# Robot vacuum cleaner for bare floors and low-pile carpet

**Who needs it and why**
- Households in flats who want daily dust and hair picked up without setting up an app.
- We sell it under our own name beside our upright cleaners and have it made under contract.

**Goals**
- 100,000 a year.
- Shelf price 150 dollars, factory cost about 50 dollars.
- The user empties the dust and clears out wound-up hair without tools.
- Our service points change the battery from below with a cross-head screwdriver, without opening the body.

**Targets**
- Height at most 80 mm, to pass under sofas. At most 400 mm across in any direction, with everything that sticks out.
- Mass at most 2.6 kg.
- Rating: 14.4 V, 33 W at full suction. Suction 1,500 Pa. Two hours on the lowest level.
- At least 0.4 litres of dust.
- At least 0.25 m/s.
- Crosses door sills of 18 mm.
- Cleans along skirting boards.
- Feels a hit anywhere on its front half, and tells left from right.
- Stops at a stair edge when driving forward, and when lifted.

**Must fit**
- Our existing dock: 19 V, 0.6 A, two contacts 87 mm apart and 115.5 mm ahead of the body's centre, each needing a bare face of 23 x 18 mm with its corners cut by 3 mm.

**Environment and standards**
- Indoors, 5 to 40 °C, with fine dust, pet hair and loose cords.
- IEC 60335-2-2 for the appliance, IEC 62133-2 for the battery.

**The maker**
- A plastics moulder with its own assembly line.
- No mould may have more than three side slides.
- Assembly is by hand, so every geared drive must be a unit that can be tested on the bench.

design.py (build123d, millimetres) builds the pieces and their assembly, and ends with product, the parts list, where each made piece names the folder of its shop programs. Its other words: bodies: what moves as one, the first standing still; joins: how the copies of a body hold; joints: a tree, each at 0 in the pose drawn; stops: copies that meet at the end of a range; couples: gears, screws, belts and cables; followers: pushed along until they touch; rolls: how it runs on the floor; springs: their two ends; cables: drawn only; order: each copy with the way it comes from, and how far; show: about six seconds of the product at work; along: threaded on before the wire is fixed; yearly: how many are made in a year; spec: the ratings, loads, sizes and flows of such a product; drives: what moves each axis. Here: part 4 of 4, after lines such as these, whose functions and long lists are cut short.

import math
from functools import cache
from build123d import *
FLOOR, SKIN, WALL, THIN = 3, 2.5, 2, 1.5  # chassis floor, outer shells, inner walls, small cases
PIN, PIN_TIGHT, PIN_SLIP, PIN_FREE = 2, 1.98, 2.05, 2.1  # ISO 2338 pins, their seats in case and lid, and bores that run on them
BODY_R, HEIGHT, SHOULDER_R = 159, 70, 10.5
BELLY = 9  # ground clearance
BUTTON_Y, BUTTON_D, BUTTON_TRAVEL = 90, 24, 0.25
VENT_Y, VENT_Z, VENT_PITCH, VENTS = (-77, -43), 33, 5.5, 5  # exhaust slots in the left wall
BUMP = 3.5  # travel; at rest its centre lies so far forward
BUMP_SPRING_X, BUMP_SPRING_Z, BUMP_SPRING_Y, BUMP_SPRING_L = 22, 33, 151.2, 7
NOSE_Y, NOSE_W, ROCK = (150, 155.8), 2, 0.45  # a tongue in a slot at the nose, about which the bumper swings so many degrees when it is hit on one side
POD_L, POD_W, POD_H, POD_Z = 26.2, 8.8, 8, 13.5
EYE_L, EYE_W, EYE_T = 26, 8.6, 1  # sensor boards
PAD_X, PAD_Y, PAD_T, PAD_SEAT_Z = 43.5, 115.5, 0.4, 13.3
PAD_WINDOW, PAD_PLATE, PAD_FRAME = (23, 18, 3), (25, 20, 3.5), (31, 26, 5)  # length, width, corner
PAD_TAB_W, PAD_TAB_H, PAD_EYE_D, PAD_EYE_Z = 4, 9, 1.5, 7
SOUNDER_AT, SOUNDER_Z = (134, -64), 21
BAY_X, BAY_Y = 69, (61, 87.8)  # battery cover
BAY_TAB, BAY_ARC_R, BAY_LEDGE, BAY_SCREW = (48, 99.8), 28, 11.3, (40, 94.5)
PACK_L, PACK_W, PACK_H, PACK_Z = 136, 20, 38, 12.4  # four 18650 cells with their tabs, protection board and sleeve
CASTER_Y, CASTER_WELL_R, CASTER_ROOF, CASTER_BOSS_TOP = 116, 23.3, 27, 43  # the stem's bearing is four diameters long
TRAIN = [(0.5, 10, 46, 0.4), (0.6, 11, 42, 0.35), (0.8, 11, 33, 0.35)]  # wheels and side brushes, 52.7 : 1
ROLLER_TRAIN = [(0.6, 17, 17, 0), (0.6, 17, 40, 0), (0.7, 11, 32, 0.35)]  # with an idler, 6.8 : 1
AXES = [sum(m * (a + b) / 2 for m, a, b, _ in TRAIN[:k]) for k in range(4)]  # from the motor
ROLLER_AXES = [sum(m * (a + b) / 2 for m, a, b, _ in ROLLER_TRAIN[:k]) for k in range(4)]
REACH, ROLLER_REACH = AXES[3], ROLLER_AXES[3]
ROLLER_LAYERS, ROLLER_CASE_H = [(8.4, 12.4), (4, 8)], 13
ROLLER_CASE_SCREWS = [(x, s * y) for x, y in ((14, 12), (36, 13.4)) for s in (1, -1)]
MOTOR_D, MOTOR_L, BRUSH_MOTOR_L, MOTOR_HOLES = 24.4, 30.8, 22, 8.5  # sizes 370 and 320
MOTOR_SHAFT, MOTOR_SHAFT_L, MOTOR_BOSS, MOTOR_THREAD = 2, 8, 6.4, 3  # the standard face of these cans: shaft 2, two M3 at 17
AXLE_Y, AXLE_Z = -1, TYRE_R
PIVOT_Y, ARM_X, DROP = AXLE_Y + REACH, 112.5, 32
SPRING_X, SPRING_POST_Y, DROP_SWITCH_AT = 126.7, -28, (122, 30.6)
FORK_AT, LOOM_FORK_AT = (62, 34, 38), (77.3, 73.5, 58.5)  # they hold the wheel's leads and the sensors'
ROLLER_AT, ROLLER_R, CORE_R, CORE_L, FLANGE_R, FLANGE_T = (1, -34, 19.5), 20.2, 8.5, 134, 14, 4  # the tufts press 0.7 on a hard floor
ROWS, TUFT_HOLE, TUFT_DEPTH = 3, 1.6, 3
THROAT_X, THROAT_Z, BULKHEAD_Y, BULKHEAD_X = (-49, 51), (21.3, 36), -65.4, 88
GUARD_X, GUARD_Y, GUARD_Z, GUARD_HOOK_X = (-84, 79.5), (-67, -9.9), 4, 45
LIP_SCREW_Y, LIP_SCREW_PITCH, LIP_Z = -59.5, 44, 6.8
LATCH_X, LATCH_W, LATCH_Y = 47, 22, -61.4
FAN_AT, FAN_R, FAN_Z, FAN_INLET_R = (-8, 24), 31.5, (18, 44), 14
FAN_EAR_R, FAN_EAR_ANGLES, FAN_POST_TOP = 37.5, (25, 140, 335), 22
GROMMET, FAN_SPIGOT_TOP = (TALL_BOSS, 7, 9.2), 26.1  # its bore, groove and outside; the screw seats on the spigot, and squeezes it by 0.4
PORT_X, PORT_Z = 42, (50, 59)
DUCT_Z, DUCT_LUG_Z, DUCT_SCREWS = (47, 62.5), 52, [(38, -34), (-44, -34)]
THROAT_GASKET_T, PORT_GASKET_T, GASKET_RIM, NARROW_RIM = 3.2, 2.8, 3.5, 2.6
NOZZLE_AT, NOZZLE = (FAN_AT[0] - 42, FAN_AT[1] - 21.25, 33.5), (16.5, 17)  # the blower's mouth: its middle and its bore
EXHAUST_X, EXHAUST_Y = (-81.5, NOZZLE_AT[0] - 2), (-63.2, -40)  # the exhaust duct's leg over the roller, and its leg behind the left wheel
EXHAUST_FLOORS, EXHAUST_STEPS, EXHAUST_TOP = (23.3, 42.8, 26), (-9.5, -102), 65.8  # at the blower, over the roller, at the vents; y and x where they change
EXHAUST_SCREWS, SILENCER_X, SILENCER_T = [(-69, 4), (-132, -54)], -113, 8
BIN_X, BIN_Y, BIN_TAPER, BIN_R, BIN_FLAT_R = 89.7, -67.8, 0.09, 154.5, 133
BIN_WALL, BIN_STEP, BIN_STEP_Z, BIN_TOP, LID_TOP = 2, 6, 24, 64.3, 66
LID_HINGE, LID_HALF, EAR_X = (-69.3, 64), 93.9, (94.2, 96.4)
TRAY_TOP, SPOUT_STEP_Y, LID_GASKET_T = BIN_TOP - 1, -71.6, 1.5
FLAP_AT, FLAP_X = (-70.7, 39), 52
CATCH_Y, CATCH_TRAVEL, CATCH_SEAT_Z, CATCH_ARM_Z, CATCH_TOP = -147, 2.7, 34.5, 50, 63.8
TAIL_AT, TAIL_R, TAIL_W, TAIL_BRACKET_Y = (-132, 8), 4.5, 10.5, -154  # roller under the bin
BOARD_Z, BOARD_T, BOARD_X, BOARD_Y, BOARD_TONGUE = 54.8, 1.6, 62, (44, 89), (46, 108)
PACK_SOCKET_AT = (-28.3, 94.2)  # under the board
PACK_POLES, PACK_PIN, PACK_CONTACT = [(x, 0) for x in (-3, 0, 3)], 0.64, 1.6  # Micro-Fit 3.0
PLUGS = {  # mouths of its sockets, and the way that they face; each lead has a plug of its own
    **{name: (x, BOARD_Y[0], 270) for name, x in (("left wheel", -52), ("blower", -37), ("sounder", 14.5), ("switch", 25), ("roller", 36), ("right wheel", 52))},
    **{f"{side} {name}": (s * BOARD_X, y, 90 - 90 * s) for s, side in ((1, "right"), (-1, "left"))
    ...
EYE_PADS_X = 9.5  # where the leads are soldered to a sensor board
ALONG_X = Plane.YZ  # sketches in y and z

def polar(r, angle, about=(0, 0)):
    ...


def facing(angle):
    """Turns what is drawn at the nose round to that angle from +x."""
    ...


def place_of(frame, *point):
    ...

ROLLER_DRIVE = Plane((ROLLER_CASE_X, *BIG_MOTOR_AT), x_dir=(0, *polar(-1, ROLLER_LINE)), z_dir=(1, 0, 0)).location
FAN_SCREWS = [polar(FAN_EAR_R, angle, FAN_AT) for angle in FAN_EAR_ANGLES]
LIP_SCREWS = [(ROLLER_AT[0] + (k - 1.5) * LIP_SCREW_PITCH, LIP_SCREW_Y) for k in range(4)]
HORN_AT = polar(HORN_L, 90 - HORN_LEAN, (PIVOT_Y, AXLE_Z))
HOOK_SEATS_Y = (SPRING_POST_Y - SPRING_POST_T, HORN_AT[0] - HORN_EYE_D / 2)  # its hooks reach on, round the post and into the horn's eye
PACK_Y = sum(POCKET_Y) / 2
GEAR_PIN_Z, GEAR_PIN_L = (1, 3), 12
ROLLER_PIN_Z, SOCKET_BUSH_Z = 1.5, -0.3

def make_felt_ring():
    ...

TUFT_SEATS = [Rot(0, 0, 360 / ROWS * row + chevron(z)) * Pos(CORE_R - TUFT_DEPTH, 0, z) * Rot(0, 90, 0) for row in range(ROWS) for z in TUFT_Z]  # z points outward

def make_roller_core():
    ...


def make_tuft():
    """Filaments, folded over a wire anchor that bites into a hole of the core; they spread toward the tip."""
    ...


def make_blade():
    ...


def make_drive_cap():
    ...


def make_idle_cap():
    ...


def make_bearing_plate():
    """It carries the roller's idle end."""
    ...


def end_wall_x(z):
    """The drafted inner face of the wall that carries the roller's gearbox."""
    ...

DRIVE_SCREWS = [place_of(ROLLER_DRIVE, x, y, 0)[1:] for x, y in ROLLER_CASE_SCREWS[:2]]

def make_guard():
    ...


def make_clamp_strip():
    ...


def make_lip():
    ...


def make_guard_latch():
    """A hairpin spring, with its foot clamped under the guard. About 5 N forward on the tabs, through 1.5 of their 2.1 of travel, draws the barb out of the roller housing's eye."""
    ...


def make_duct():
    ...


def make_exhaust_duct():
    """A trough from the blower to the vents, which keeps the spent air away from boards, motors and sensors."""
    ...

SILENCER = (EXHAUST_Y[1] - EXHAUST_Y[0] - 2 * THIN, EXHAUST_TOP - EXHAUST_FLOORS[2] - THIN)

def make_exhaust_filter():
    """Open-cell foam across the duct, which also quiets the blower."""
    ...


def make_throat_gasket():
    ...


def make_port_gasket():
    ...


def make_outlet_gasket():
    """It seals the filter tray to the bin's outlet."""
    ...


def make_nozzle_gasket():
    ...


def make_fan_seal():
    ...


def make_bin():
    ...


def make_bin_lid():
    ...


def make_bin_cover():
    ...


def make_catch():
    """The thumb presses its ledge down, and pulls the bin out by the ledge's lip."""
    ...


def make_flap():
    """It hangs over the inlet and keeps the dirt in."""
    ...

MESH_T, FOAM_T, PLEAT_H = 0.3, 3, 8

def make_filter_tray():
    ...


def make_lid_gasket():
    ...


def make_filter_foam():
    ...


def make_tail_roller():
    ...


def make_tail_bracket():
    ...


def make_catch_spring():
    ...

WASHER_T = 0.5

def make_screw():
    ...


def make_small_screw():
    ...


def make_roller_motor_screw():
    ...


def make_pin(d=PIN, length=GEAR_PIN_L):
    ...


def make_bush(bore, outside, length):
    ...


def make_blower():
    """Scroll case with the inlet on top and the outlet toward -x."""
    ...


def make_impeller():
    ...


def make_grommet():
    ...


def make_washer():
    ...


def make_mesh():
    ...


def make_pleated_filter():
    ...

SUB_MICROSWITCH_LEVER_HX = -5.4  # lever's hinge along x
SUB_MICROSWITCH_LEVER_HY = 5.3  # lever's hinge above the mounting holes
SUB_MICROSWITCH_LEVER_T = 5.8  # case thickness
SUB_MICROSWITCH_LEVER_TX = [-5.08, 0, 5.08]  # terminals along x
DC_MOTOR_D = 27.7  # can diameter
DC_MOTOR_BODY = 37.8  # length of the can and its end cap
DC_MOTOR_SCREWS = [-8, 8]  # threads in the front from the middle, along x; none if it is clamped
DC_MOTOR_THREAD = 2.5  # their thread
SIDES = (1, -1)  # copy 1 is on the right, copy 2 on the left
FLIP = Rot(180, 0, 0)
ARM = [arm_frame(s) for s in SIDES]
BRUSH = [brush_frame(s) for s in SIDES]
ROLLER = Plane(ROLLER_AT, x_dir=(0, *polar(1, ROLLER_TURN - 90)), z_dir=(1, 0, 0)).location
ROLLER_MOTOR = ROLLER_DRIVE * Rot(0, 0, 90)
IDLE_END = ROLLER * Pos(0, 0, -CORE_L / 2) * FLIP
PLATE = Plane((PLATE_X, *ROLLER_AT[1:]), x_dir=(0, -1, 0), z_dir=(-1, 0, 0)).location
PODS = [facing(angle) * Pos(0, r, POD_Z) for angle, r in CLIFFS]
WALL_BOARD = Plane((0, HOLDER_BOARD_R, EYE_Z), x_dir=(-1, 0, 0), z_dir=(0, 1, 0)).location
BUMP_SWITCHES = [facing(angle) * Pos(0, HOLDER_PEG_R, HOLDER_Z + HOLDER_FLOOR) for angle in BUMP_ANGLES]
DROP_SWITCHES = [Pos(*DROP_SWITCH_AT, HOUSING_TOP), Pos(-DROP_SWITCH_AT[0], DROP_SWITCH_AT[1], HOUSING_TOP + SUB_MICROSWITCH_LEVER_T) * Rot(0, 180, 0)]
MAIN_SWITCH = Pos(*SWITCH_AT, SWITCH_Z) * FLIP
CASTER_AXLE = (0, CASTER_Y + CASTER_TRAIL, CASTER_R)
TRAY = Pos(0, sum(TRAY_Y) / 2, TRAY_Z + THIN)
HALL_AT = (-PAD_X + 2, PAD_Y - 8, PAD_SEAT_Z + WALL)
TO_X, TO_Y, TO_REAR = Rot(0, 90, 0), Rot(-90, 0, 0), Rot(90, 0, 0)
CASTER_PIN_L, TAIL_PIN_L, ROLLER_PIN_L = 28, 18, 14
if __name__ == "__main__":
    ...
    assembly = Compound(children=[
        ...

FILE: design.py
        ROLLER_DRIVE * Pos(ROLLER_REACH, 0, SOCKET_BUSH_Z) * make_bush(8, 12, 4),  # Socket bush-1
        *[ROLLER_DRIVE * Pos(x, 0, ROLLER_PIN_Z) * make_pin() for x in ROLLER_AXES[1:3]],  # Gear pin
        *[ROLLER_MOTOR * Pos(x, 0, THIN) * make_roller_motor_screw() for x in DC_MOTOR_SCREWS],  # Roller motor screw
        *[ROLLER_DRIVE * Pos(*at, ROLLER_CASE_H + THIN) * make_small_screw() for at in ROLLER_CASE_SCREWS],  # Lid screw
        *[Pos(end_wall_x(at[1]), *at) * TO_X * FLIP * make_small_screw() for at in DRIVE_SCREWS],  # Gear case screw
        ROLLER * make_roller_core(),  # Roller core-1
        *[ROLLER * seat * make_tuft() for seat in TUFT_SEATS],  # Bristle tuft
        *[ROLLER * Rot(0, 0, 360 / ROWS * (k + 0.5)) * make_blade() for k in range(ROWS)],  # Roller blade
        ROLLER * Pos(0, 0, CORE_L / 2) * make_drive_cap(),  # Drive cap-1
        IDLE_END * make_idle_cap(),  # Idle cap-1
        IDLE_END * Pos(0, 0, -5) * make_pin(3, ROLLER_PIN_L),  # Roller pin-1
        IDLE_END * Pos(0, 0, FLANGE_T) * make_felt_ring(),  # Felt ring
        PLATE * make_bearing_plate(),  # Bearing plate-1
        PLATE * make_bush(3, 6, 4),  # Roller bush-1
        Pos() * make_guard(),  # Roller guard-1
        Pos() * make_clamp_strip(),  # Clamp strip-1
        Pos(ROLLER_AT[0], 0) * make_lip(),  # Pickup lip-1
        *[Pos(s * LATCH_X, 0) * make_guard_latch() for s in SIDES],  # Guard latch
        *[Pos(*at, LIP_Z - 1.2) * FLIP * make_small_screw() for at in LIP_SCREWS],  # Lip screw
        Pos(*FAN_AT) * make_blower(),  # Blower-1
        Pos(*FAN_AT) * make_impeller(),  # Impeller-1
        *[Pos(*at, FAN_POST_TOP) * make_grommet() for at in FAN_SCREWS],  # Blower mount
        *[Pos(*at, FAN_SPIGOT_TOP) * make_washer() for at in FAN_SCREWS],  # Blower washer
        *[Pos(*at, FAN_SPIGOT_TOP + WASHER_T) * make_screw() for at in FAN_SCREWS],  # Blower screw
        Pos(*FAN_AT, FAN_Z[1]) * make_fan_seal(),  # Blower seal-1
        Pos() * make_duct(),  # Duct-1
        *[Pos(*at, DUCT_LUG_Z + WALL) * make_screw() for at in DUCT_SCREWS],  # Duct screw
        Pos() * make_exhaust_duct(),  # Exhaust duct-1
        *[Pos(*at, z + THIN) * make_screw() for at, z in zip(EXHAUST_SCREWS, EXHAUST_FLOORS[::2])],  # Duct screw
        Pos(SILENCER_X, sum(EXHAUST_Y) / 2, EXHAUST_TOP - SILENCER[1] / 2) * ALONG_X.location * make_exhaust_filter(),  # Exhaust filter-1
        Pos(NOZZLE_AT[0] - THROAT_GASKET_T, *NOZZLE_AT[1:]) * ALONG_X.location * make_nozzle_gasket(),  # Nozzle gasket-1
        Pos(sum(THROAT_X) / 2, BULKHEAD_Y, sum(THROAT_Z) / 2) * TO_REAR * make_throat_gasket(),  # Throat gasket-1
        Pos(0, BULKHEAD_Y, sum(PORT_Z) / 2) * TO_REAR * make_port_gasket(),  # Port gasket-1
        Pos() * make_bin(),  # Bin-1
        Pos() * make_bin_lid(),  # Bin lid-1
        Pos(0, 0, BIN_TOP - LID_GASKET_T) * make_lid_gasket(),  # Lid gasket-1
        Pos() * make_bin_cover(),  # Bin rear cover-1
        Pos() * make_catch(),  # Bin catch-1
        Pos(0, CATCH_Y, CATCH_SEAT_Z) * make_catch_spring(),  # Catch spring-1
        Pos(0, *FLAP_AT) * TO_REAR * make_flap(),  # Inlet flap-1
        Pos() * make_filter_tray(),  # Filter tray-1
        Pos(0, SPOUT_STEP_Y, sum(PORT_Z) / 2) * TO_Y * make_outlet_gasket(),  # Outlet gasket-1
        TRAY * make_mesh(),  # Filter mesh-1
        TRAY * Pos(0, 0, MESH_T) * make_filter_foam(),  # Filter foam-1
        TRAY * Pos(0, 0, MESH_T + FOAM_T) * make_pleated_filter(),  # Pleated filter-1
        Pos(0, *TAIL_AT) * TO_X * make_tail_roller(),  # Bin roller-1
        Pos(-TAIL_PIN_L / 2, *TAIL_AT) * TO_X * make_pin(PIN, TAIL_PIN_L),  # Bin roller pin-1
        Pos() * make_tail_bracket(),  # Bin roller bracket-1
        Pos(0, CATCH_Y, BELLY - 1.4) * FLIP * make_screw(),  # Bracket screw-1
    ])


# The product

BLACK, DARK_GREY, GREY, SMOKE, WHITE, DARK_GLASS = "#1f1e20 plastic", "#39383b plastic", "#5c5a5c plastic", "#4a494c plastic", "white plastic", "#141216 plastic"
X, Y, Z, DOWN = [1, 0, 0], [0, 1, 0], [0, 0, 1], [0, 0, -1]


def made(name, material, finish, **more):
    return {name: {"folder": name.lower().replace(" ", "_"), "material": material, "finish": finish, **more}}


def bought(names, what, **more):
    return {name: {"bought": what, **more} for name in names.split(", ")}


def motor(name, what, grams, shaft_grams, x, y, d, pitch):
    threads = [{"male": False, "d": d, "pitch": pitch, "from": [s * x, s * y, 0], "to": [s * x, s * y, -3]} for s in SIDES]
    return {name: {"bought": what, "material": "steel", "finish": "zinc steel", "grams": grams, "threads": threads},
            f"{name} shaft": {"bought": what, "material": "steel", "finish": "steel", "grams": shaft_grams}}


def copies(name, first, last=None):
    return [f"{name}-{k}" for k in (range(first, last + 1) if last else range(1, first + 1))]


def one(*names):
    return [f"{name}-1" for name in names]


def hinge(name, on, at, axis, **more):
    return {"name": name, "type": "hinge", "on": on, "moves": name, "at": list(at), "axis": list(axis), **more}


def slide(name, on, at, axis, travel, **more):
    return {"name": name, "type": "slide", "on": on, "moves": name, "at": list(at), "axis": axis, "range": travel, **more}


def put(names, way=None, travel=80, **more):
    step = {"put": [names] if isinstance(names, str) else names, **more}
    return {**step, "from": list(way), "travel": travel} if way else step


def group(name, *steps):
    return {"group": name, "steps": list(steps)}


def microswitch(n):
    return [f"Microswitch{part}-{n}" for part in ("", " lever", " terminals")]


def back(way):
    return [-v for v in way]


WHEEL_MOTOR = "brushed DC motor 370, 12 V, 5600 rpm, with knurled shaft and Hall encoder"
BLOWER = "brushless DC blower motor 63 x 26 with centrifugal fan, 14.4 V 15 W, 15000 rpm, 1500 Pa, with PWM input and speed output"
MICROSWITCH = "subminiature microswitch with lever, 13 x 6, 3 A, PCB"
ROCKER = "rectangular rocker switch 23 x 17, cut-out 19.2 x 13, 1-pole, 6 A"
TACT = "tactile switch 6 x 6 x 5, surface mount, 1.6 N"
PACK_PLUG, PACK_HEADER = "Micro-Fit 3.0 receptacle, 3-pin, latched, 8 A", "Micro-Fit 3.0 vertical header, 3-pin, 8 A"
BRONZE = {"material": "sintered bronze", "finish": "bronze"}

pieces = {}
for piece in (
    *[made(name, "ABS", BLACK) for name in (
        "Battery cover", "Right wheel cover", "Left wheel cover", "Wheel hub", "Roller housing", "Roller core", "Roller guard", "Clamp strip", "Duct",
        "Sensor holder", "Switch holder", "Cliff pod", "Bin rear cover", "Drive cap", "Idle cap", "Exhaust duct")],
    *[made(name, "PA6-GF30", BLACK) for name in ("Arm case", "Right arm lid", "Left arm lid")],
    *[made(name, "PA6", BLACK) for name in ("Right brush case", "Left brush case", "Brush lid", "Roller gear case", "Roller gear lid")],
    *[made(name, "ABS", DARK_GREY) for name in ("Right wheel housing", "Left wheel housing")],
    made("Chassis", "PC-ABS", BLACK), made("Top shell", "PC-ABS", DARK_GREY), made("Bumper", "PC-ABS", DARK_GREY),
    *[made(name, "PC-ABS", GREY) for name in ("Right bumper strip", "Left bumper strip")],
    *[made(name, "ABS", GREY) for name in ("Pad frame", "Filter tray", "Bearing plate")],
    *[made(name, "PC", SMOKE) for name in ("Bin", "Bin lid", "Bin roller bracket")],
    *[made(name, "acetal (POM)", WHITE) for name in ("First gear", "Axle gear", "Brush gear", "Idler", "Socket gear")],
    *[made(name, "PA6", WHITE) for name in ("Second gear", "Roller compound gear")],
    *[made(name, "acetal (POM)", BLACK) for name in ("Caster cup", "Caster wheel")],
    *[made(name, "acetal (POM)", GREY) for name in ("Guard latch", "Bin catch", "Bin roller")],
    *[made(name, "foam", "dark grey foam") for name in ("Throat gasket", "Port gasket", "Lid gasket", "Outlet gasket", "Nozzle gasket", "Blower seal", "Battery pad", "Filter foam", "Exhaust filter")],
    *[made(name, "spring steel", "zinc steel") for name in ("Wheel spring", "Bumper spring", "Catch spring")],
    *[made(name, "FR4", "green") for name in ("Main board", "Sensor board", "Receiver board")],
    *[made(name, "brass C360", "brass") for name in ("Pinion", "Roller pinion")],
    made("Top panel", "PC", DARK_GLASS), made("Bumper window", "PC", DARK_GLASS), made("Cliff window", "PC", GREY), made("Button", "PC", "#8a8a8e plastic"),
    made("Bumper cushion", "rubber NR", "#6c6a6c rubber"), made("Tyre", "TPE", "#4c4a4c rubber"), made("Roller blade", "TPE", "#2e2d2f rubber"),
    made("Pickup lip", "TPE", "#2e2d2f rubber"), made("Inlet flap", "PP", GREY), made("Brush hub", "PA6", "#777577 plastic"),
    made("Felt ring", "felt", "grey felt"), made("Charging pad", "brass C260", "nickel"), made("Caster stem", "cold-heading steel C10C", "zinc steel"),
    bought("Shell screw, Battery cover screw, Wheel cover screw, Wheel housing screw, Hub screw, Brush drive screw, Roller housing screw, Duct screw, Bracket screw, Blower screw",
           "TAPPING 2.6x8", finish="blackened steel"),
    bought("Strip screw, Pod screw, Board screw, Lid screw, Gear case screw, Lip screw", "TAPPING 2.2x6.5", finish="blackened steel"),
    bought("Motor screw", "ISO7045 M3x4"), bought("Roller motor screw", "ISO7045 M2.5x4"),  # with a locking patch on the thread, which is left off
    bought("Switch screw", "TAPPING 1.6x9"), bought("Blower washer", "ISO7089 M3"), bought("Caster clip", "DIN6799 3.2"),
    bought("Battery plug", PACK_PLUG, material="pa66", finish="black plastic", grams=0.5), bought("Battery plug terminal", PACK_PLUG, material="phosphor bronze", finish="tin", grams=0.1),
    bought("Battery socket", PACK_HEADER, material="pa66", finish="black plastic", grams=0.8), bought("Battery socket terminal", PACK_HEADER, material="brass", finish="tin", grams=0.06),
    bought("Gear pin", f"ISO2338 2x{GEAR_PIN_L}"), bought("Caster axle", f"ISO2338 2x{CASTER_PIN_L}"),
    bought("Bin roller pin", f"ISO2338 2x{TAIL_PIN_L}"), bought("Roller pin", f"ISO2338 3x{ROLLER_PIN_L}"),
    bought("Axle bush", "sintered bronze bush 6 x 10 x 6", grams=2, **BRONZE), bought("Socket bush", "sintered bronze bush 8 x 12 x 4", grams=1.7, **BRONZE),
    bought("Roller bush", "sintered bronze bush 3 x 6 x 4", grams=0.6, **BRONZE), bought("Idler bush", "sintered bronze bush 2 x 4 x 4", grams=0.25, **BRONZE),
    motor("Wheel motor", WHEEL_MOTOR, 53, 1.2, 0, MOTOR_HOLES, MOTOR_THREAD, 0.5),
    motor("Brush motor", "brushed DC motor 320, 12 V, 8000 rpm, with knurled shaft", 36, 0.8, 0, MOTOR_HOLES, MOTOR_THREAD, 0.5),
    motor("Roller motor", "small brushed DC motor 385, 12 V, 9500 rpm", 75.2, 0.48, DC_MOTOR_SCREWS[1], 0, DC_MOTOR_THREAD, 0.45),
    bought("Encoder board", WHEEL_MOTOR, material="FR4", finish="green", grams=2), bought("Encoder magnet", WHEEL_MOTOR, material="ferrite", finish="dark grey", grams=1.3),
    bought("Blower", BLOWER, material="PBT", finish=WHITE, grams=85), bought("Impeller", BLOWER, material="PBT", finish=BLACK, grams=25),
    bought("Blower mount", "rubber grommet 5.2 x 7 x 1.5", material="rubber", finish="black rubber", grams=0.2),
    bought("Battery pack", "lithium-ion pack, 4 x 18650 in series, 14.4 V 2600 mAh, 7 A, with protection board and thermistor",
           material="lithium-ion cells in a PVC sleeve", finish="#1e6fd0 plastic", grams=200),
    bought("Main switch", ROCKER, material="pa66", finish="#77757a plastic", grams=3), bought("Rocker", ROCKER, material="pa66", finish="#c4666c plastic", grams=0.9),
    bought("Microswitch", MICROSWITCH, material="pbt", finish="black plastic", grams=0.45),
    bought("Microswitch terminals", MICROSWITCH, material="brass", finish="silver-plated", grams=0.066),
    bought("Microswitch lever", MICROSWITCH, material="stainless steel 301", finish="stainless steel", grams=0.1),
    bought("Start switch", TACT, material="pa6", finish="black plastic", grams=0.25), bought("Start switch plunger", TACT, material="pom", finish="grey plastic", grams=0.034),
    bought("Sounder", "piezo sounder 13 x 6, 4 kHz, 3 V", material="pbt", finish="black plastic", grams=1),
    bought("Hall sensor", "linear Hall sensor module 14 x 8, 3.3 V", material="FR4", finish="green", grams=0.5),
    bought("Bristle bundle", "bundle of nylon filaments 0.2 x 61, fused at the root", material="nylon", finish="#b4b2b4 plastic", grams=0.4, flexible=True),
    bought("Bristle tuft", "tuft of nylon filaments 0.15 x 30, folded over a wire anchor", material="nylon", finish="#8a888a plastic", grams=0.025, flexible=True),
    bought("Filter mesh", "polyester mesh, 0.3 thick", material="polyester", finish="white", grams=1),
    bought("Pleated filter", "washable pleated filter E11, 147 x 47 x 8", material="polyester fleece in a foam rim", finish="white", grams=9),
):
    pieces.update(piece)

bodies = {"frame": one("Chassis")}
joints, couples, drives, stops, followers, springs, joins, order = [], [], [], [], [], [], [], []


def gear_train(name, on, frame, train, axes, chain):
    """Hinges and couples from the output back to the motor. chain: the gears' copies, from the pinion on."""
    axis = list(frame.z_axis.direction)
    names = [f"{name} rotor", f"{name} gear 1", f"{name} gear 2", name]
    joints.extend(hinge(joint, on, place_of(frame, x, 0, 0), axis) for joint, x in zip(names, axes))
    for k in (2, 1, 0):
        couples.append({"follows": names[k], "drive": names[k + 1], "ratio": -train[k][2] / train[k][1], "between": [chain[k], chain[k + 1]]})
    for joint, copy in zip(names, chain):
        bodies[joint] = [copy]
    return axis


def gearbox_steps(n, case, lid, drive, output, axis):
    """Gearbox n, with its motor, pins and gears."""
    pins = copies("Gear pin", 2 * n - 1, 2 * n)
    joins.extend([[pin, case, "press"] for pin in pins] + [[f"Pinion-{n}", drive[1], "press"]])
    return [put(drive, back(axis)), put(copies("Motor screw", 2 * n - 1, 2 * n), axis), put(f"Pinion-{n}", axis), put(pins, axis),
            put(f"First gear-{n}", axis), put(f"Second gear-{n}", axis), put(output, axis), put(lid, axis), put(copies("Lid screw", 4 * n - 3, 4 * n), axis)]


for n, (s, side) in enumerate(zip(SIDES, ("right", "left")), 1):
    # wheel on its sprung gear arm
    arm, wheel, case, lid = f"{side} arm", f"{side} wheel", f"Arm case-{n}", f"{side.title()} arm lid-1"
    drive = [f"{name}-{n}" for name in ("Wheel motor", "Wheel motor shaft", "Encoder board", "Encoder magnet")]
    joints.append(hinge(arm, "frame", (s * ARM_X, PIVOT_Y, AXLE_Z), X, range=[0, DROP], lifted=True))
    axis = gear_train(wheel, arm, ARM[n - 1], TRAIN, AXES, [f"{name}-{n}" for name in ("Pinion", "First gear", "Second gear", "Axle gear")])
    bodies[arm] = [case, lid, drive[0], drive[2], f"Axle bush-{n}", *copies("Gear pin", 2 * n - 1, 2 * n), *copies("Motor screw", 2 * n - 1, 2 * n), *copies("Lid screw", 4 * n - 3, 4 * n)]
    bodies[wheel] += [f"Wheel hub-{n}", f"Tyre-{n}", f"Hub screw-{n}"]
    bodies[f"{wheel} rotor"] += [drive[1], drive[3]]
    drives.append({"joint": wheel, "by": drive[:2], "rated": 0.09, "peak": 0.4, "speed": 530})
    stops += [{"joint": arm, "at": 0, "between": [case, f"{side.title()} wheel housing-1"]}, {"joint": arm, "at": DROP, "between": [case, f"{side.title()} wheel cover-1"]}]
    springs.append({"copy": f"Wheel spring-{n}", "from": ["frame", [s * SPRING_X, HOOK_SEATS_Y[0], HORN_AT[1]]], "to": [arm, [s * SPRING_X, HOOK_SEATS_Y[1], HORN_AT[1]]]})
    joins += [[f"Axle bush-{n}", case, "press"], [f"Tyre-{n}", f"Wheel hub-{n}", "overmould"], [f"Microswitch-{n + 2}", f"{side.title()} wheel housing-1", "snap"]]
    order += [group(wheel, put(f"Wheel hub-{n}"), put(f"Tyre-{n}", axis)),
              group(arm, put(case), put(f"Axle bush-{n}", back(axis)), *gearbox_steps(n, case, lid, drive, f"Axle gear-{n}", axis),
                    put(f"@{wheel}", back(axis)), put(f"Hub screw-{n}", back(axis)))]
    # side brush
    brush, case, drive = f"{side} brush", f"{side.title()} brush case-1", [f"Brush motor-{n}", f"Brush motor shaft-{n}"]
    gear_train(brush, "frame", BRUSH[n - 1], TRAIN, AXES, [f"Pinion-{n + 2}", f"First gear-{n + 2}", f"Second gear-{n + 2}", f"Brush gear-{n}"])
    bundles = copies("Bristle bundle", 3 * n - 2, 3 * n)
    bodies[brush] += [f"Brush hub-{n}", *bundles]
    bodies[f"{brush} rotor"].append(drive[1])
    drives.append({"joint": brush, "by": drive, "rated": 0.03, "peak": 0.15, "speed": 780})
    joins += [[f"Brush hub-{n}", f"Brush gear-{n}", "snap"], *[[f"Brush hub-{n}", bundle, "overmould"] for bundle in bundles]]
    order += [group(f"{brush} drive", put(case), *gearbox_steps(n + 2, case, f"Brush lid-{n}", drive, f"Brush gear-{n}", DOWN)),
              group(brush, put(bundles), put(f"Brush hub-{n}", Z))]
    # bumper spring and charging pad
    springs.append({"copy": f"Bumper spring-{n}", "from": ["frame", [s * BUMP_SPRING_X, BUMP_SPRING_Y, BUMP_SPRING_Z]],
                    "to": ["bumper", [s * BUMP_SPRING_X, BUMP_SPRING_Y + BUMP_SPRING_L, BUMP_SPRING_Z]]})
    joins.append([f"Pad frame-{n}", "Chassis-1", "weld"])  # ultrasonic, like the bin's rear cover; the ridges that melt are left off
    order.append(group(f"{side} pad", put(f"Pad frame-{n}"), put(f"Charging pad-{n}", Z)))

for n, (name, place, cam) in enumerate(zip(("right bump switch", "left bump switch", "right drop switch", "left drop switch"), BUMP_SWITCHES + DROP_SWITCHES,
                                           one("Bumper", "Bumper", "Right arm lid", "Left arm lid")), 1):
    bodies[name] = [f"Microswitch lever-{n}"]
    joints.append(hinge(name, "frame", place_of(place, SUB_MICROSWITCH_LEVER_HX, SUB_MICROSWITCH_LEVER_HY, SUB_MICROSWITCH_LEVER_T / 2), back(place.z_axis.direction), range=[0, 10.5]))
    followers.append({"joint": name, "between": [f"Microswitch lever-{n}", cam], "toward": -1})

tufts = copies("Bristle tuft", len(TUFT_SEATS))
gear_train("roller", "frame", ROLLER_DRIVE, ROLLER_TRAIN, ROLLER_AXES, one("Roller pinion", "Idler", "Roller compound gear", "Socket gear"))
bodies["roller"] += [*one("Roller core", "Drive cap", "Idle cap", "Roller pin"), *tufts, *copies("Roller blade", ROWS)]
bodies["roller rotor"].append("Roller motor shaft-1")
bodies["roller gear 1"].append("Idler bush-1")
bodies.update({
    "impeller": one("Impeller"),
    "bumper": [*one("Bumper", "Bumper window", "Bumper cushion", "Right bumper strip", "Left bumper strip"), *copies("Strip screw", 8), *copies("Bumper spring", 2)],
    "caster": one("Caster cup", "Caster stem", "Caster clip", "Caster axle"),
    "caster wheel": one("Caster wheel"),
    "button": one("Button", "Start switch plunger"),
    "rocker": one("Rocker"),
    "bin": one("Bin", "Bin rear cover", "Catch spring", "Filter tray", "Outlet gasket", "Filter mesh", "Filter foam", "Pleated filter", "Bin roller pin", "Bin roller bracket", "Bracket screw"),
    "bin lid": one("Bin lid", "Lid gasket"),
    "catch": one("Bin catch"),
    "flap": one("Inlet flap"),
    "bin roller": one("Bin roller"),
})
BIN_PULL, LID_OPEN = 110, 185
joints += [
    hinge("impeller", "frame", (*FAN_AT, FAN_Z[0]), Z),
    {"name": "bumper", "type": "turn-slide", "on": "frame", "moves": "bumper", "at": [0, NOSE_Y[1] - 1, BUMP_SPRING_Z], "axis": Y, "about": Z,
     "range": {"slide": [-BUMP, 0], "turn": [-ROCK, ROCK]}, "after": {"bumper.slide": -1.25}},
    hinge("caster", "frame", (0, CASTER_Y, CASTER_ROOF), Z),
    hinge("caster wheel", "caster", CASTER_AXLE, X),
    slide("button", "frame", (0, BUTTON_Y, HEIGHT), Z, [-BUTTON_TRAVEL, 0], holds_by=one("Start switch plunger", "Start switch")),
    hinge("rocker", "frame", place_of(MAIN_SWITCH, 0, 0, 2.2), Y, range=[-15, 0], holds_by=one("Rocker", "Main switch")),
    slide("bin", "frame", (0, BIN_Y, BIN_STEP_Z), Y, [-BIN_PULL, 0], comes_out=True, after={"catch": -CATCH_TRAVEL}),
    slide("catch", "bin", (0, CATCH_Y, CATCH_TOP), Z, [-CATCH_TRAVEL, 0]),
    hinge("bin lid", "bin", (0, *LID_HINGE), back(X), range=[0, LID_OPEN], holds_by=one("Bin lid", "Bin rear cover"), after={"catch": -CATCH_TRAVEL, "bin": -BIN_PULL}),
    hinge("flap", "bin", (0, *FLAP_AT), back(X), slack=True),
    hinge("bin roller", "bin", (0, *TAIL_AT), X),
]
drives += [{"joint": "roller", "by": one("Roller motor", "Roller motor shaft"), "rated": 0.045, "peak": 0.13, "speed": 6900},
           {"joint": "impeller", "by": one("Blower", "Impeller"), "rated": 0.006, "peak": 0.012, "speed": 90000}]
stops += [{"joint": "bumper.slide", "at": at, "between": one("Bumper", "Chassis")} for at in (0, -BUMP)]
stops += [{"joint": "catch", "at": at, "between": one("Bin catch", "Bin rear cover")} for at in (0, -CATCH_TRAVEL)]
springs.append({"copy": "Catch spring-1", "from": ["bin", [0, CATCH_Y, CATCH_SEAT_Z]], "to": ["catch", [0, CATCH_Y, CATCH_TOP - WALL]]})
joins += [[f"{a}-1", f"{b}-1", how] for a, b, how in (
    ("Top panel", "Top shell", "glue"), ("Bumper window", "Bumper", "glue"), ("Bumper cushion", "Bumper", "glue"), ("Battery pad", "Battery cover", "glue"),
    ("Main switch", "Chassis", "snap"), ("Sounder", "Chassis", "glue"), ("Hall sensor", "Chassis", "glue"), ("Start switch", "Main board", "solder"),
    ("Battery plug", "Battery socket", "snap"),
    ("Caster stem", "Caster cup", "press"), ("Caster axle", "Caster cup", "snap"), ("Roller pinion", "Roller motor shaft", "press"),
    ("Idler bush", "Idler", "press"), ("Socket bush", "Roller gear case", "press"), ("Drive cap", "Roller core", "glue"), ("Idle cap", "Roller core", "glue"), ("Roller pin", "Idle cap", "press"),
    ("Roller bush", "Bearing plate", "press"), ("Blower seal", "Blower", "glue"), ("Throat gasket", "Roller housing", "glue"),
    ("Port gasket", "Duct", "glue"), ("Lid gasket", "Bin lid", "glue"), ("Bin rear cover", "Bin", "weld"), ("Pleated filter", "Filter tray", "press"),
    ("Outlet gasket", "Filter tray", "glue"), ("Filter tray", "Bin", "snap"), ("Nozzle gasket", "Blower", "glue"), ("Exhaust filter", "Exhaust duct", "glue"))]
joins += [[copy, "Roller gear case-1", "press"] for copy in copies("Gear pin", 9, 10)]
joins += [[copy, f"Cliff pod-{k // 2 + 1}", "glue"] for k, copy in enumerate(copies("Cliff window", 6))]
joins += [[copy, "Main board-1", "solder"] for copy in copies("Battery socket terminal", 3)]
joins += [[copy, "Roller core-1", "press"] for copy in tufts]
joins += [[copy, "Roller housing-1", "snap"] for copy in copies("Guard latch", 2)]
joins += [[copy, "Blower-1", "snap"] for copy in copies("Blower mount", 3)] + [["Felt ring-3", "Bearing plate-1", "glue"]]

order += [
    *[group(f"cliff pod {n}", put(f"Cliff pod-{n}"), put(copies("Cliff window", 2 * n - 1, 2 * n), DOWN)) for n in (1, 2, 3)],
    group("caster wheel", put("Caster wheel-1"), put("Caster axle-1", X)),
    group("caster", put("Caster cup-1"), put("Caster stem-1", DOWN), put("@caster wheel", DOWN)),
    group("idler", put("Idler-1"), put("Idler bush-1", X)),
    group("roller drive", put("Roller gear case-1"), put("Socket bush-1", X), put(one("Roller motor", "Roller motor shaft"), back(X)), put(copies("Roller motor screw", 2), X),
          put("Roller pinion-1", X), put(copies("Gear pin", 9, 10), X), put("Socket gear-1", X), put("Roller compound gear-1", X), put("@idler", X),
          put("Roller gear lid-1", X), put(copies("Lid screw", 17, 20), X)),
    group("roller unit", put("Roller housing-1"), put("@roller drive", X), put(copies("Gear case screw", 2), back(X), 20), put("Throat gasket-1", back(Y))),
    group("blower", put(one("Blower", "Impeller")), put(copies("Blower mount", 3), Z), put("Blower seal-1", Z), put("Nozzle gasket-1", back(X))),
    group("duct", put("Duct-1"), put("Port gasket-1", back(Y))),
    group("main board", put("Main board-1"), put(one("Start switch", "Start switch plunger"), Z), put(["Battery socket-1", *copies("Battery socket terminal", 3)], DOWN)),
    group("bumper", put("Bumper-1"), put("Bumper window-1", Y), put("Bumper cushion-1", Y), put(copies("Bumper spring", 2), back(Y), 20)),
    group("battery cover", put("Battery cover-1"), put("Battery pad-1", Z)),
    group("bearing plate", put("Bearing plate-1"), put("Roller bush-1", X), put("Felt ring-3", X)),
    group("roller", put("Roller core-1"), *[put(tuft, (ROLLER * seat).z_axis.direction, 10) for tuft, seat in zip(tufts, TUFT_SEATS)],
          put(copies("Roller blade", ROWS), X, 150), put("Drive cap-1", X), put("Idle cap-1", back(X)),
          put("Roller pin-1", back(X)), put("@bearing plate", back(X))),
    group("guard", put("Roller guard-1"), put(["Pickup lip-1", *copies("Guard latch", 2)], DOWN), put("Clamp strip-1", DOWN), put(copies("Lip screw", 4), DOWN)),
    group("filter", put("Filter tray-1"), put("Filter mesh-1", Z), put("Filter foam-1", Z), put("Pleated filter-1", Z), put("Outlet gasket-1", Y)),
    group("bin lid", put("Bin lid-1"), put("Lid gasket-1", DOWN)),
    group("bin roller", put("Bin roller-1"), put("Bin roller pin-1", X)),
    group("bin", put("Bin-1"), put("@bin roller", DOWN), put("Bin roller bracket-1", DOWN), put("Bracket screw-1", DOWN), put("Catch spring-1", Z), put("Bin catch-1", Z),
          put("Inlet flap-1", Z), put("@filter", Z), put("@bin lid", Z), put("Bin rear cover-1", back(Y))),
    put("Chassis-1"),
    put("@right pad", DOWN), put("@left pad", DOWN), *[put(f"@cliff pod {n}", DOWN) for n in (1, 2, 3)], put(copies("Sensor board", 3), Z), put(copies("Pod screw", 3), Z),
    put(one("Main switch", "Rocker"), DOWN), put(one("Sounder", "Hall sensor"), Z),
    put(one("Right wheel cover", "Left wheel cover"), DOWN), put(copies("Wheel cover screw", 8), DOWN),
    put("@right arm", Z), put("@left arm", Z), put(one("Right wheel housing", "Left wheel housing"), Z), put(copies("Wheel housing screw", 6), Z),
    *[put(microswitch(n), Z) for n in (3, 4)], put(copies("Wheel spring", 2), Z),
    put("@caster", DOWN), put("Caster clip-1", back(X), 10),
    put(copies("Felt ring", 2), Z), put("@right brush drive", Z), put("@left brush drive", Z), put(copies("Brush drive screw", 6), Z),
    put("@roller unit", Z), put(copies("Roller housing screw", 4), Z),
    put("@blower", Z), put(copies("Blower washer", 3), Z), put(copies("Blower screw", 3), Z), put("@duct", Z), put(copies("Duct screw", 2), Z),
    put("Exhaust duct-1", Z), put(copies("Duct screw", 3, 4), Z), put("Exhaust filter-1", Z),
    put(copies("Sensor holder", 7) + copies("Switch holder", 2), Z), put(copies("Sensor board", 4, 8) + copies("Receiver board", 2), Z),
    *[put(microswitch(n), Z) for n in (1, 2)], put(copies("Switch screw", 2), Z),
    put("@main board", Z), put(copies("Board screw", 4), Z), put("@bin", back(Y), BIN_PULL),
    put("Top shell-1", Z), put(copies("Shell screw", 8), DOWN), put("Button-1", Z), put("Top panel-1", Z),
    put("@bumper", path=[[0, 0, 3], [0, 60, 0]]), put("Right bumper strip-1", DOWN), put("Left bumper strip-1", DOWN), put(copies("Strip screw", 8), DOWN),
    put(["Battery plug-1", *copies("Battery plug terminal", 3)], DOWN), put("Battery pack-1", DOWN),
    put("@battery cover", turn={"at": [0, BAY_Y[0], BELLY], "axis": X, "angle": -15}, path=[[0, 2.5, 0], [0, 0, -60]]), put(copies("Battery cover screw", 2), DOWN),
    put("@roller", path=[[-4.55, 0, 0], [0, 0, -60]]), put("@guard", turn={"at": [0, GUARD_Y[1], BELLY], "axis": X, "angle": 15}, path=[[0, -1.5, 0], [0, 0, -60]]),
    put("@right brush", DOWN), put("@left brush", DOWN),
]

PLUG_Z, SIGNAL_Z = (BOARD_Z + BOARD_T + h for h in (2.5, 1.5))  # the axes of the power sockets and of the small ones

PAD_LEAD_Z = (CASTER_BOSS_TOP + 5, 40)  # the right charging pad's lead passes above the caster's clip
RED, BLUE, YELLOW, PALE, DARK = (f"{colour} plastic" for colour in ("red", "blue", "yellow", "white", "black"))
TWINS = ((1, RED), (-1, PALE))  # each sensor has two twin leads, for its supply and its signals


def lead(d, finish, corners, start="frame"):
    """A cable through corners, each rounded to four diameters. From a moving body it hangs free as far as its second corner."""
    points = [Vector(c) for c in corners]
    ways = [(b - a).normalized() for a, b in zip(points, points[1:])]
    through = [(points[0], ways[0])]
    for corner, before, after in list(zip(points[1:], ways, ways[1:]))[start != "frame":]:
        leg = max(4 * d * math.tan(math.radians(before.get_angle(after)) / 2), d)
        through += [(corner - before * leg, before), (corner + after * leg, after)]
    through.append((points[-1], ways[-1]))
    return {"d": d, "finish": finish, "through": [["frame" if k else start, list(at), list(way)] for k, (at, way) in enumerate(through)]}


def into(plug, aside=0, straight=10, z=PLUG_Z):
    """The last two corners of a lead: before a socket of the main board, and in its mouth."""
    x, y, way = PLUGS[plug]
    mouth = (x, y + aside) if way in (0, 180) else (x + aside, y)
    return [(*polar(straight, way, mouth), z), (*mouth, z)]


def rising(at, z):
    return [at, (*at[:2], z)]


def loom(d, finish, start, way, plug, slot, aside):
    """A lead from the side: up from its terminal, inward at once and away from the top shell's ribs, and through the fork to its own socket."""
    s, (x, y, z) = math.copysign(1, start[0][0]), LOOM_FORK_AT
    z += 1.4 * slot - 3
    fork = [(s * (x + along), y + 0.55 * aside, z) for along in (7, -4)]
    return lead(d, finish, [start[0], (*start[1][:2], z), *[(s * a, b + 0.7 * aside, z) for a, b in way], *fork, *into(plug, 0.7 * aside, 5.5, SIGNAL_Z)])


def eye_pads(angle, twin):
    return [place_of(facing(angle) * WALL_BOARD, EYE_PADS_X, 1.8 * twin, z) for z in (-0.8, 0.5 * twin - 2.7)]


def pod_pads(pod, twin):
    return place_of(pod, EYE_PADS_X, 1.8 * twin, POD_H + EYE_T)


def terminal(switch, k):
    return place_of(switch, SUB_MICROSWITCH_LEVER_TX[k], -4, SUB_MICROSWITCH_LEVER_T / 2)


def pack_lead(finish, x):
    """It hangs in a loop in the plug's shaft, long enough to be plugged in before the pack goes into its pocket."""
    y0, y1, low = PACK_Y + PACK_W / 2 + 0.7, PACK_SOCKET_AT[1], BAY_LEDGE + 7
    points = [((y0 - 1, PACK_Z + PACK_H - 6), [0, 0.4, -1]), ((y0, PACK_Z + PACK_H - 11), DOWN), ((y0, low), DOWN), (((y0 + y1) / 2, low - (y1 - y0) / 2), Y), ((y1, low), Z), ((y1, BOARD_Z - 16.9), Z)]
    return {"d": 1.5, "finish": finish, "through": [["frame", [x, *at], way] for at, way in points]}


# Supply rails
#   VPACK  14.4 V, 2.3 A in use and 4 A with every drive at its limit: the pack, through an 8 A plug and a 6.3 A fuse.
#          The main switch passes it on as VBAT, and so cuts every drive.
#   VDOCK  19 V, 0.6 A: the charging pads, on the outer pins of a three-way plug. Charger U5 holds current, 16.8 V and the pack's temperature in hardware, and wakes a flat pack by itself.
#   +3V3   0.15 A: step-down converter U2, from VBAT or from VDOCK, for the controller U1, the encoders and the sensors.
# Loads and inputs, each with its socket; the 12 V motors are pulsed down to their voltage
#   wheel motors   0.2 A, limited to 0.6 A: H-bridges U3 and U4; encoders and drop switches to U1
#   roller motor   0.7 A; cut off after 5 s over 1 A, and at once at 2 A: switch Q1, with a shunt, a freewheel diode and a self-resetting fuse
#   brush motors   0.15 A, cut off at 0.35 A: switches Q2 and Q3, each with its own shunt
#   blower         1.1 A from VBAT; PWM from U1, and its speed back
#   three cliff and five obstacle sensors: emitters pulsed by Q4, signals to U1's converter
#   two dock and remote receivers, two bump switches and the boundary strip's Hall sensor to U1
#   sounder        Q5
cables = [pack_lead(finish, PACK_SOCKET_AT[0] + x) for finish, (x, _) in zip((RED, PALE, DARK), PACK_POLES)]
cables += [lead(1, finish, [(FAN_AT[0] - FAN_R, FAN_AT[1] + aside / 2, 26), (-46 + aside / 2, FAN_AT[1] + aside / 2, 26), (-46 + aside / 2, FAN_AT[1] + aside / 2, 46), *into("blower", aside, 17)])
           for finish, aside in ((RED, -3), (DARK, -1), (BLUE, 1), (YELLOW, 3))]
for twin, finish in TWINS:
    cables += [
        lead(0.8, finish, [*rising(pod_pads(PODS[0], twin), 30), *into("front cliff", twin, 14, SIGNAL_Z)]),
        lead(0.8, finish, [*rising((HALL_AT[0] + 4.5, HALL_AT[1] + twin, HALL_AT[2] + 2.6), 33), (PLUGS["hall"][0] + twin, 127, 42), *into("hall", twin, 19, SIGNAL_Z)]),
    ]
    for angle, plug in ((74, "right nose eye"), (90, "receiver"), (106, "left nose eye")):
        start, out = eye_pads(angle, twin)
        cables.append(lead(0.8, finish, [start, (*out[:2], SIGNAL_Z), *into(plug, twin, 12, SIGNAL_Z)]))
for k, (s, finish) in enumerate(zip(SIDES, (RED, DARK))):
    corridor = [(48, -48), (29.5, -8)]  # between the duct and the roller's motor
    tab = place_of(ROLLER_MOTOR, s * 0.33 * DC_MOTOR_D, 0, -DC_MOTOR_BODY - 3.5)
    cables += [
        lead(1.2, finish, [tab, (tab[0], 14, tab[2]), *into("roller", -s)]),
        lead(1.8, RED, [*rising(place_of(MAIN_SWITCH, 7 * k, 0, -20), 58.5 + 2 * k), *[(*at, 58.5 + 2 * k) for at in corridor], *into("switch", 2 * s, 16)]),
        lead(1, finish, [*rising(place_of(Pos(*SOUNDER_AT, SOUNDER_Z), -3.2 * s, 0, 9), 62.5 + 1.3 * k), *[(*at, 62.5 + 1.3 * k) for at in corridor], *into("sounder", k - 1, 12, SIGNAL_Z)]),
        lead(1.2, finish, [*rising((s * (PAD_X - PAD_PLATE[0] / 2 + PAD_T / 2), PAD_Y, BELLY + 1 + PAD_TAB_H), PAD_LEAD_Z[k]), (PLUGS["pads"][0] + 2 * s, 123, 46), *into("pads", 2 * s, 15)]),
    ]
for n, (s, side) in enumerate(zip(SIDES, ("right", "left"))):
    x, y, z = place_of(ARM[n], -8.6, 0, -MOTOR_L - 7.5)
    for d, finish, up, aside in ((1.2, RED, -2.8, 5), (1.2, DARK, -1.4, 3), (1.8, PALE, 0.8, -2)):  # the motor's two wires, and the encoder's four-core cable
        fork = [(s * FORK_AT[0], FORK_AT[1] + along, FORK_AT[2] + up) for along in (6, -13)]
        cables.append(lead(d, finish, [(x, y, z + up), (s * FORK_AT[0], y, z + up), *fork, *into(f"{side} wheel", s * aside, 23)], f"{side} arm"))
    for k, (twin, finish) in enumerate(TWINS):
        outer, under = k != n, 3 * k * n  # the left motor's leads cross, black under red, so that the brushes turn opposite ways
        tab = place_of(BRUSH[n], -s * twin * 0.33 * MOTOR_D, 0, -BRUSH_MOTOR_L - 2)
        cables += [
            lead(1.2, (RED, DARK)[k], [tab, (s * (57 + 11 * outer), 123 + 2 * outer, 63.2), (s * (41.5 - 2 * k), 123 + 2 * outer, 63.2 - under), *into(f"{side} brush", s * twin, 6)]),
            loom(0.8, BLUE, [terminal(DROP_SWITCHES[n], k)] * 2, [(112, 60)], f"{side} drop", 4, twin),
            loom(0.8, finish, eye_pads(90 - s * 78, twin), [(134, 46), (131, 63)], f"{side} side eye", 0, twin),
            loom(0.8, finish, [pod_pads(PODS[n + 1], twin)] * 2, [(122, 68)], f"{side} cliff", 1, twin),
            loom(0.8, BLUE, [terminal(BUMP_SWITCHES[n], k)] * 2, [], f"{side} bump", 2, twin),
            loom(0.8, finish, eye_pads(90 - s * 40, twin), [(98, 88)], f"{side} corner eye", 3, twin),
        ]

SWEEP = {"right brush": -1, "left brush": 1, "roller": -2, "impeller": -4}


def sweeping(degrees):
    return {joint: rate * degrees for joint, rate in SWEEP.items()}


product = {
    "name": "Robot vacuum cleaner",
    "yearly": 100000,
    "pieces": pieces,
    "bodies": bodies,
    "joins": joins,
    "joints": joints,
    "stops": stops,
    "couples": couples,
    "followers": followers,
    "springs": springs,
    "drives": drives,
    "rolls": {"along": Y, "wheels": [["right wheel", "Tyre-1"], ["left wheel", "Tyre-2"], ["caster wheel", "Caster wheel-1"]]},
    "cables": cables,
    "order": order,
    "show": [
        {"move": {"roll": 300, **sweeping(720)}, "seconds": 2.2, "steady": True},
        {"move": {"bumper.slide": -BUMP, **sweeping(840)}, "seconds": 0.3, "steady": True},
        {"move": {"bumper.slide": 0, "roll": 120, "caster": 180, **sweeping(1440)}, "seconds": 1.5, "steady": True},
        {"move": {"catch": -CATCH_TRAVEL}, "seconds": 0.3},
        {"move": {"bin": -BIN_PULL}, "seconds": 1},
        {"move": {"bin lid": 100}, "seconds": 1},
    ],
    "spec": {
        "size": [None, None, HEIGHT], "grams": 2300, "volts": 14.4, "watts": 33,  # at full suction; on the lowest level, 18 W, the pack lasts 2 hours
        "flows": [{"of": "air", "bar": 0.015, "in": [ROLLER_AT[0], BULKHEAD_Y + 5, sum(THROAT_Z) / 2], "out": [*polar(BODY_R - 8, 202), VENT_Z + 2 * VENT_PITCH], "bore": 8}],
    },
}
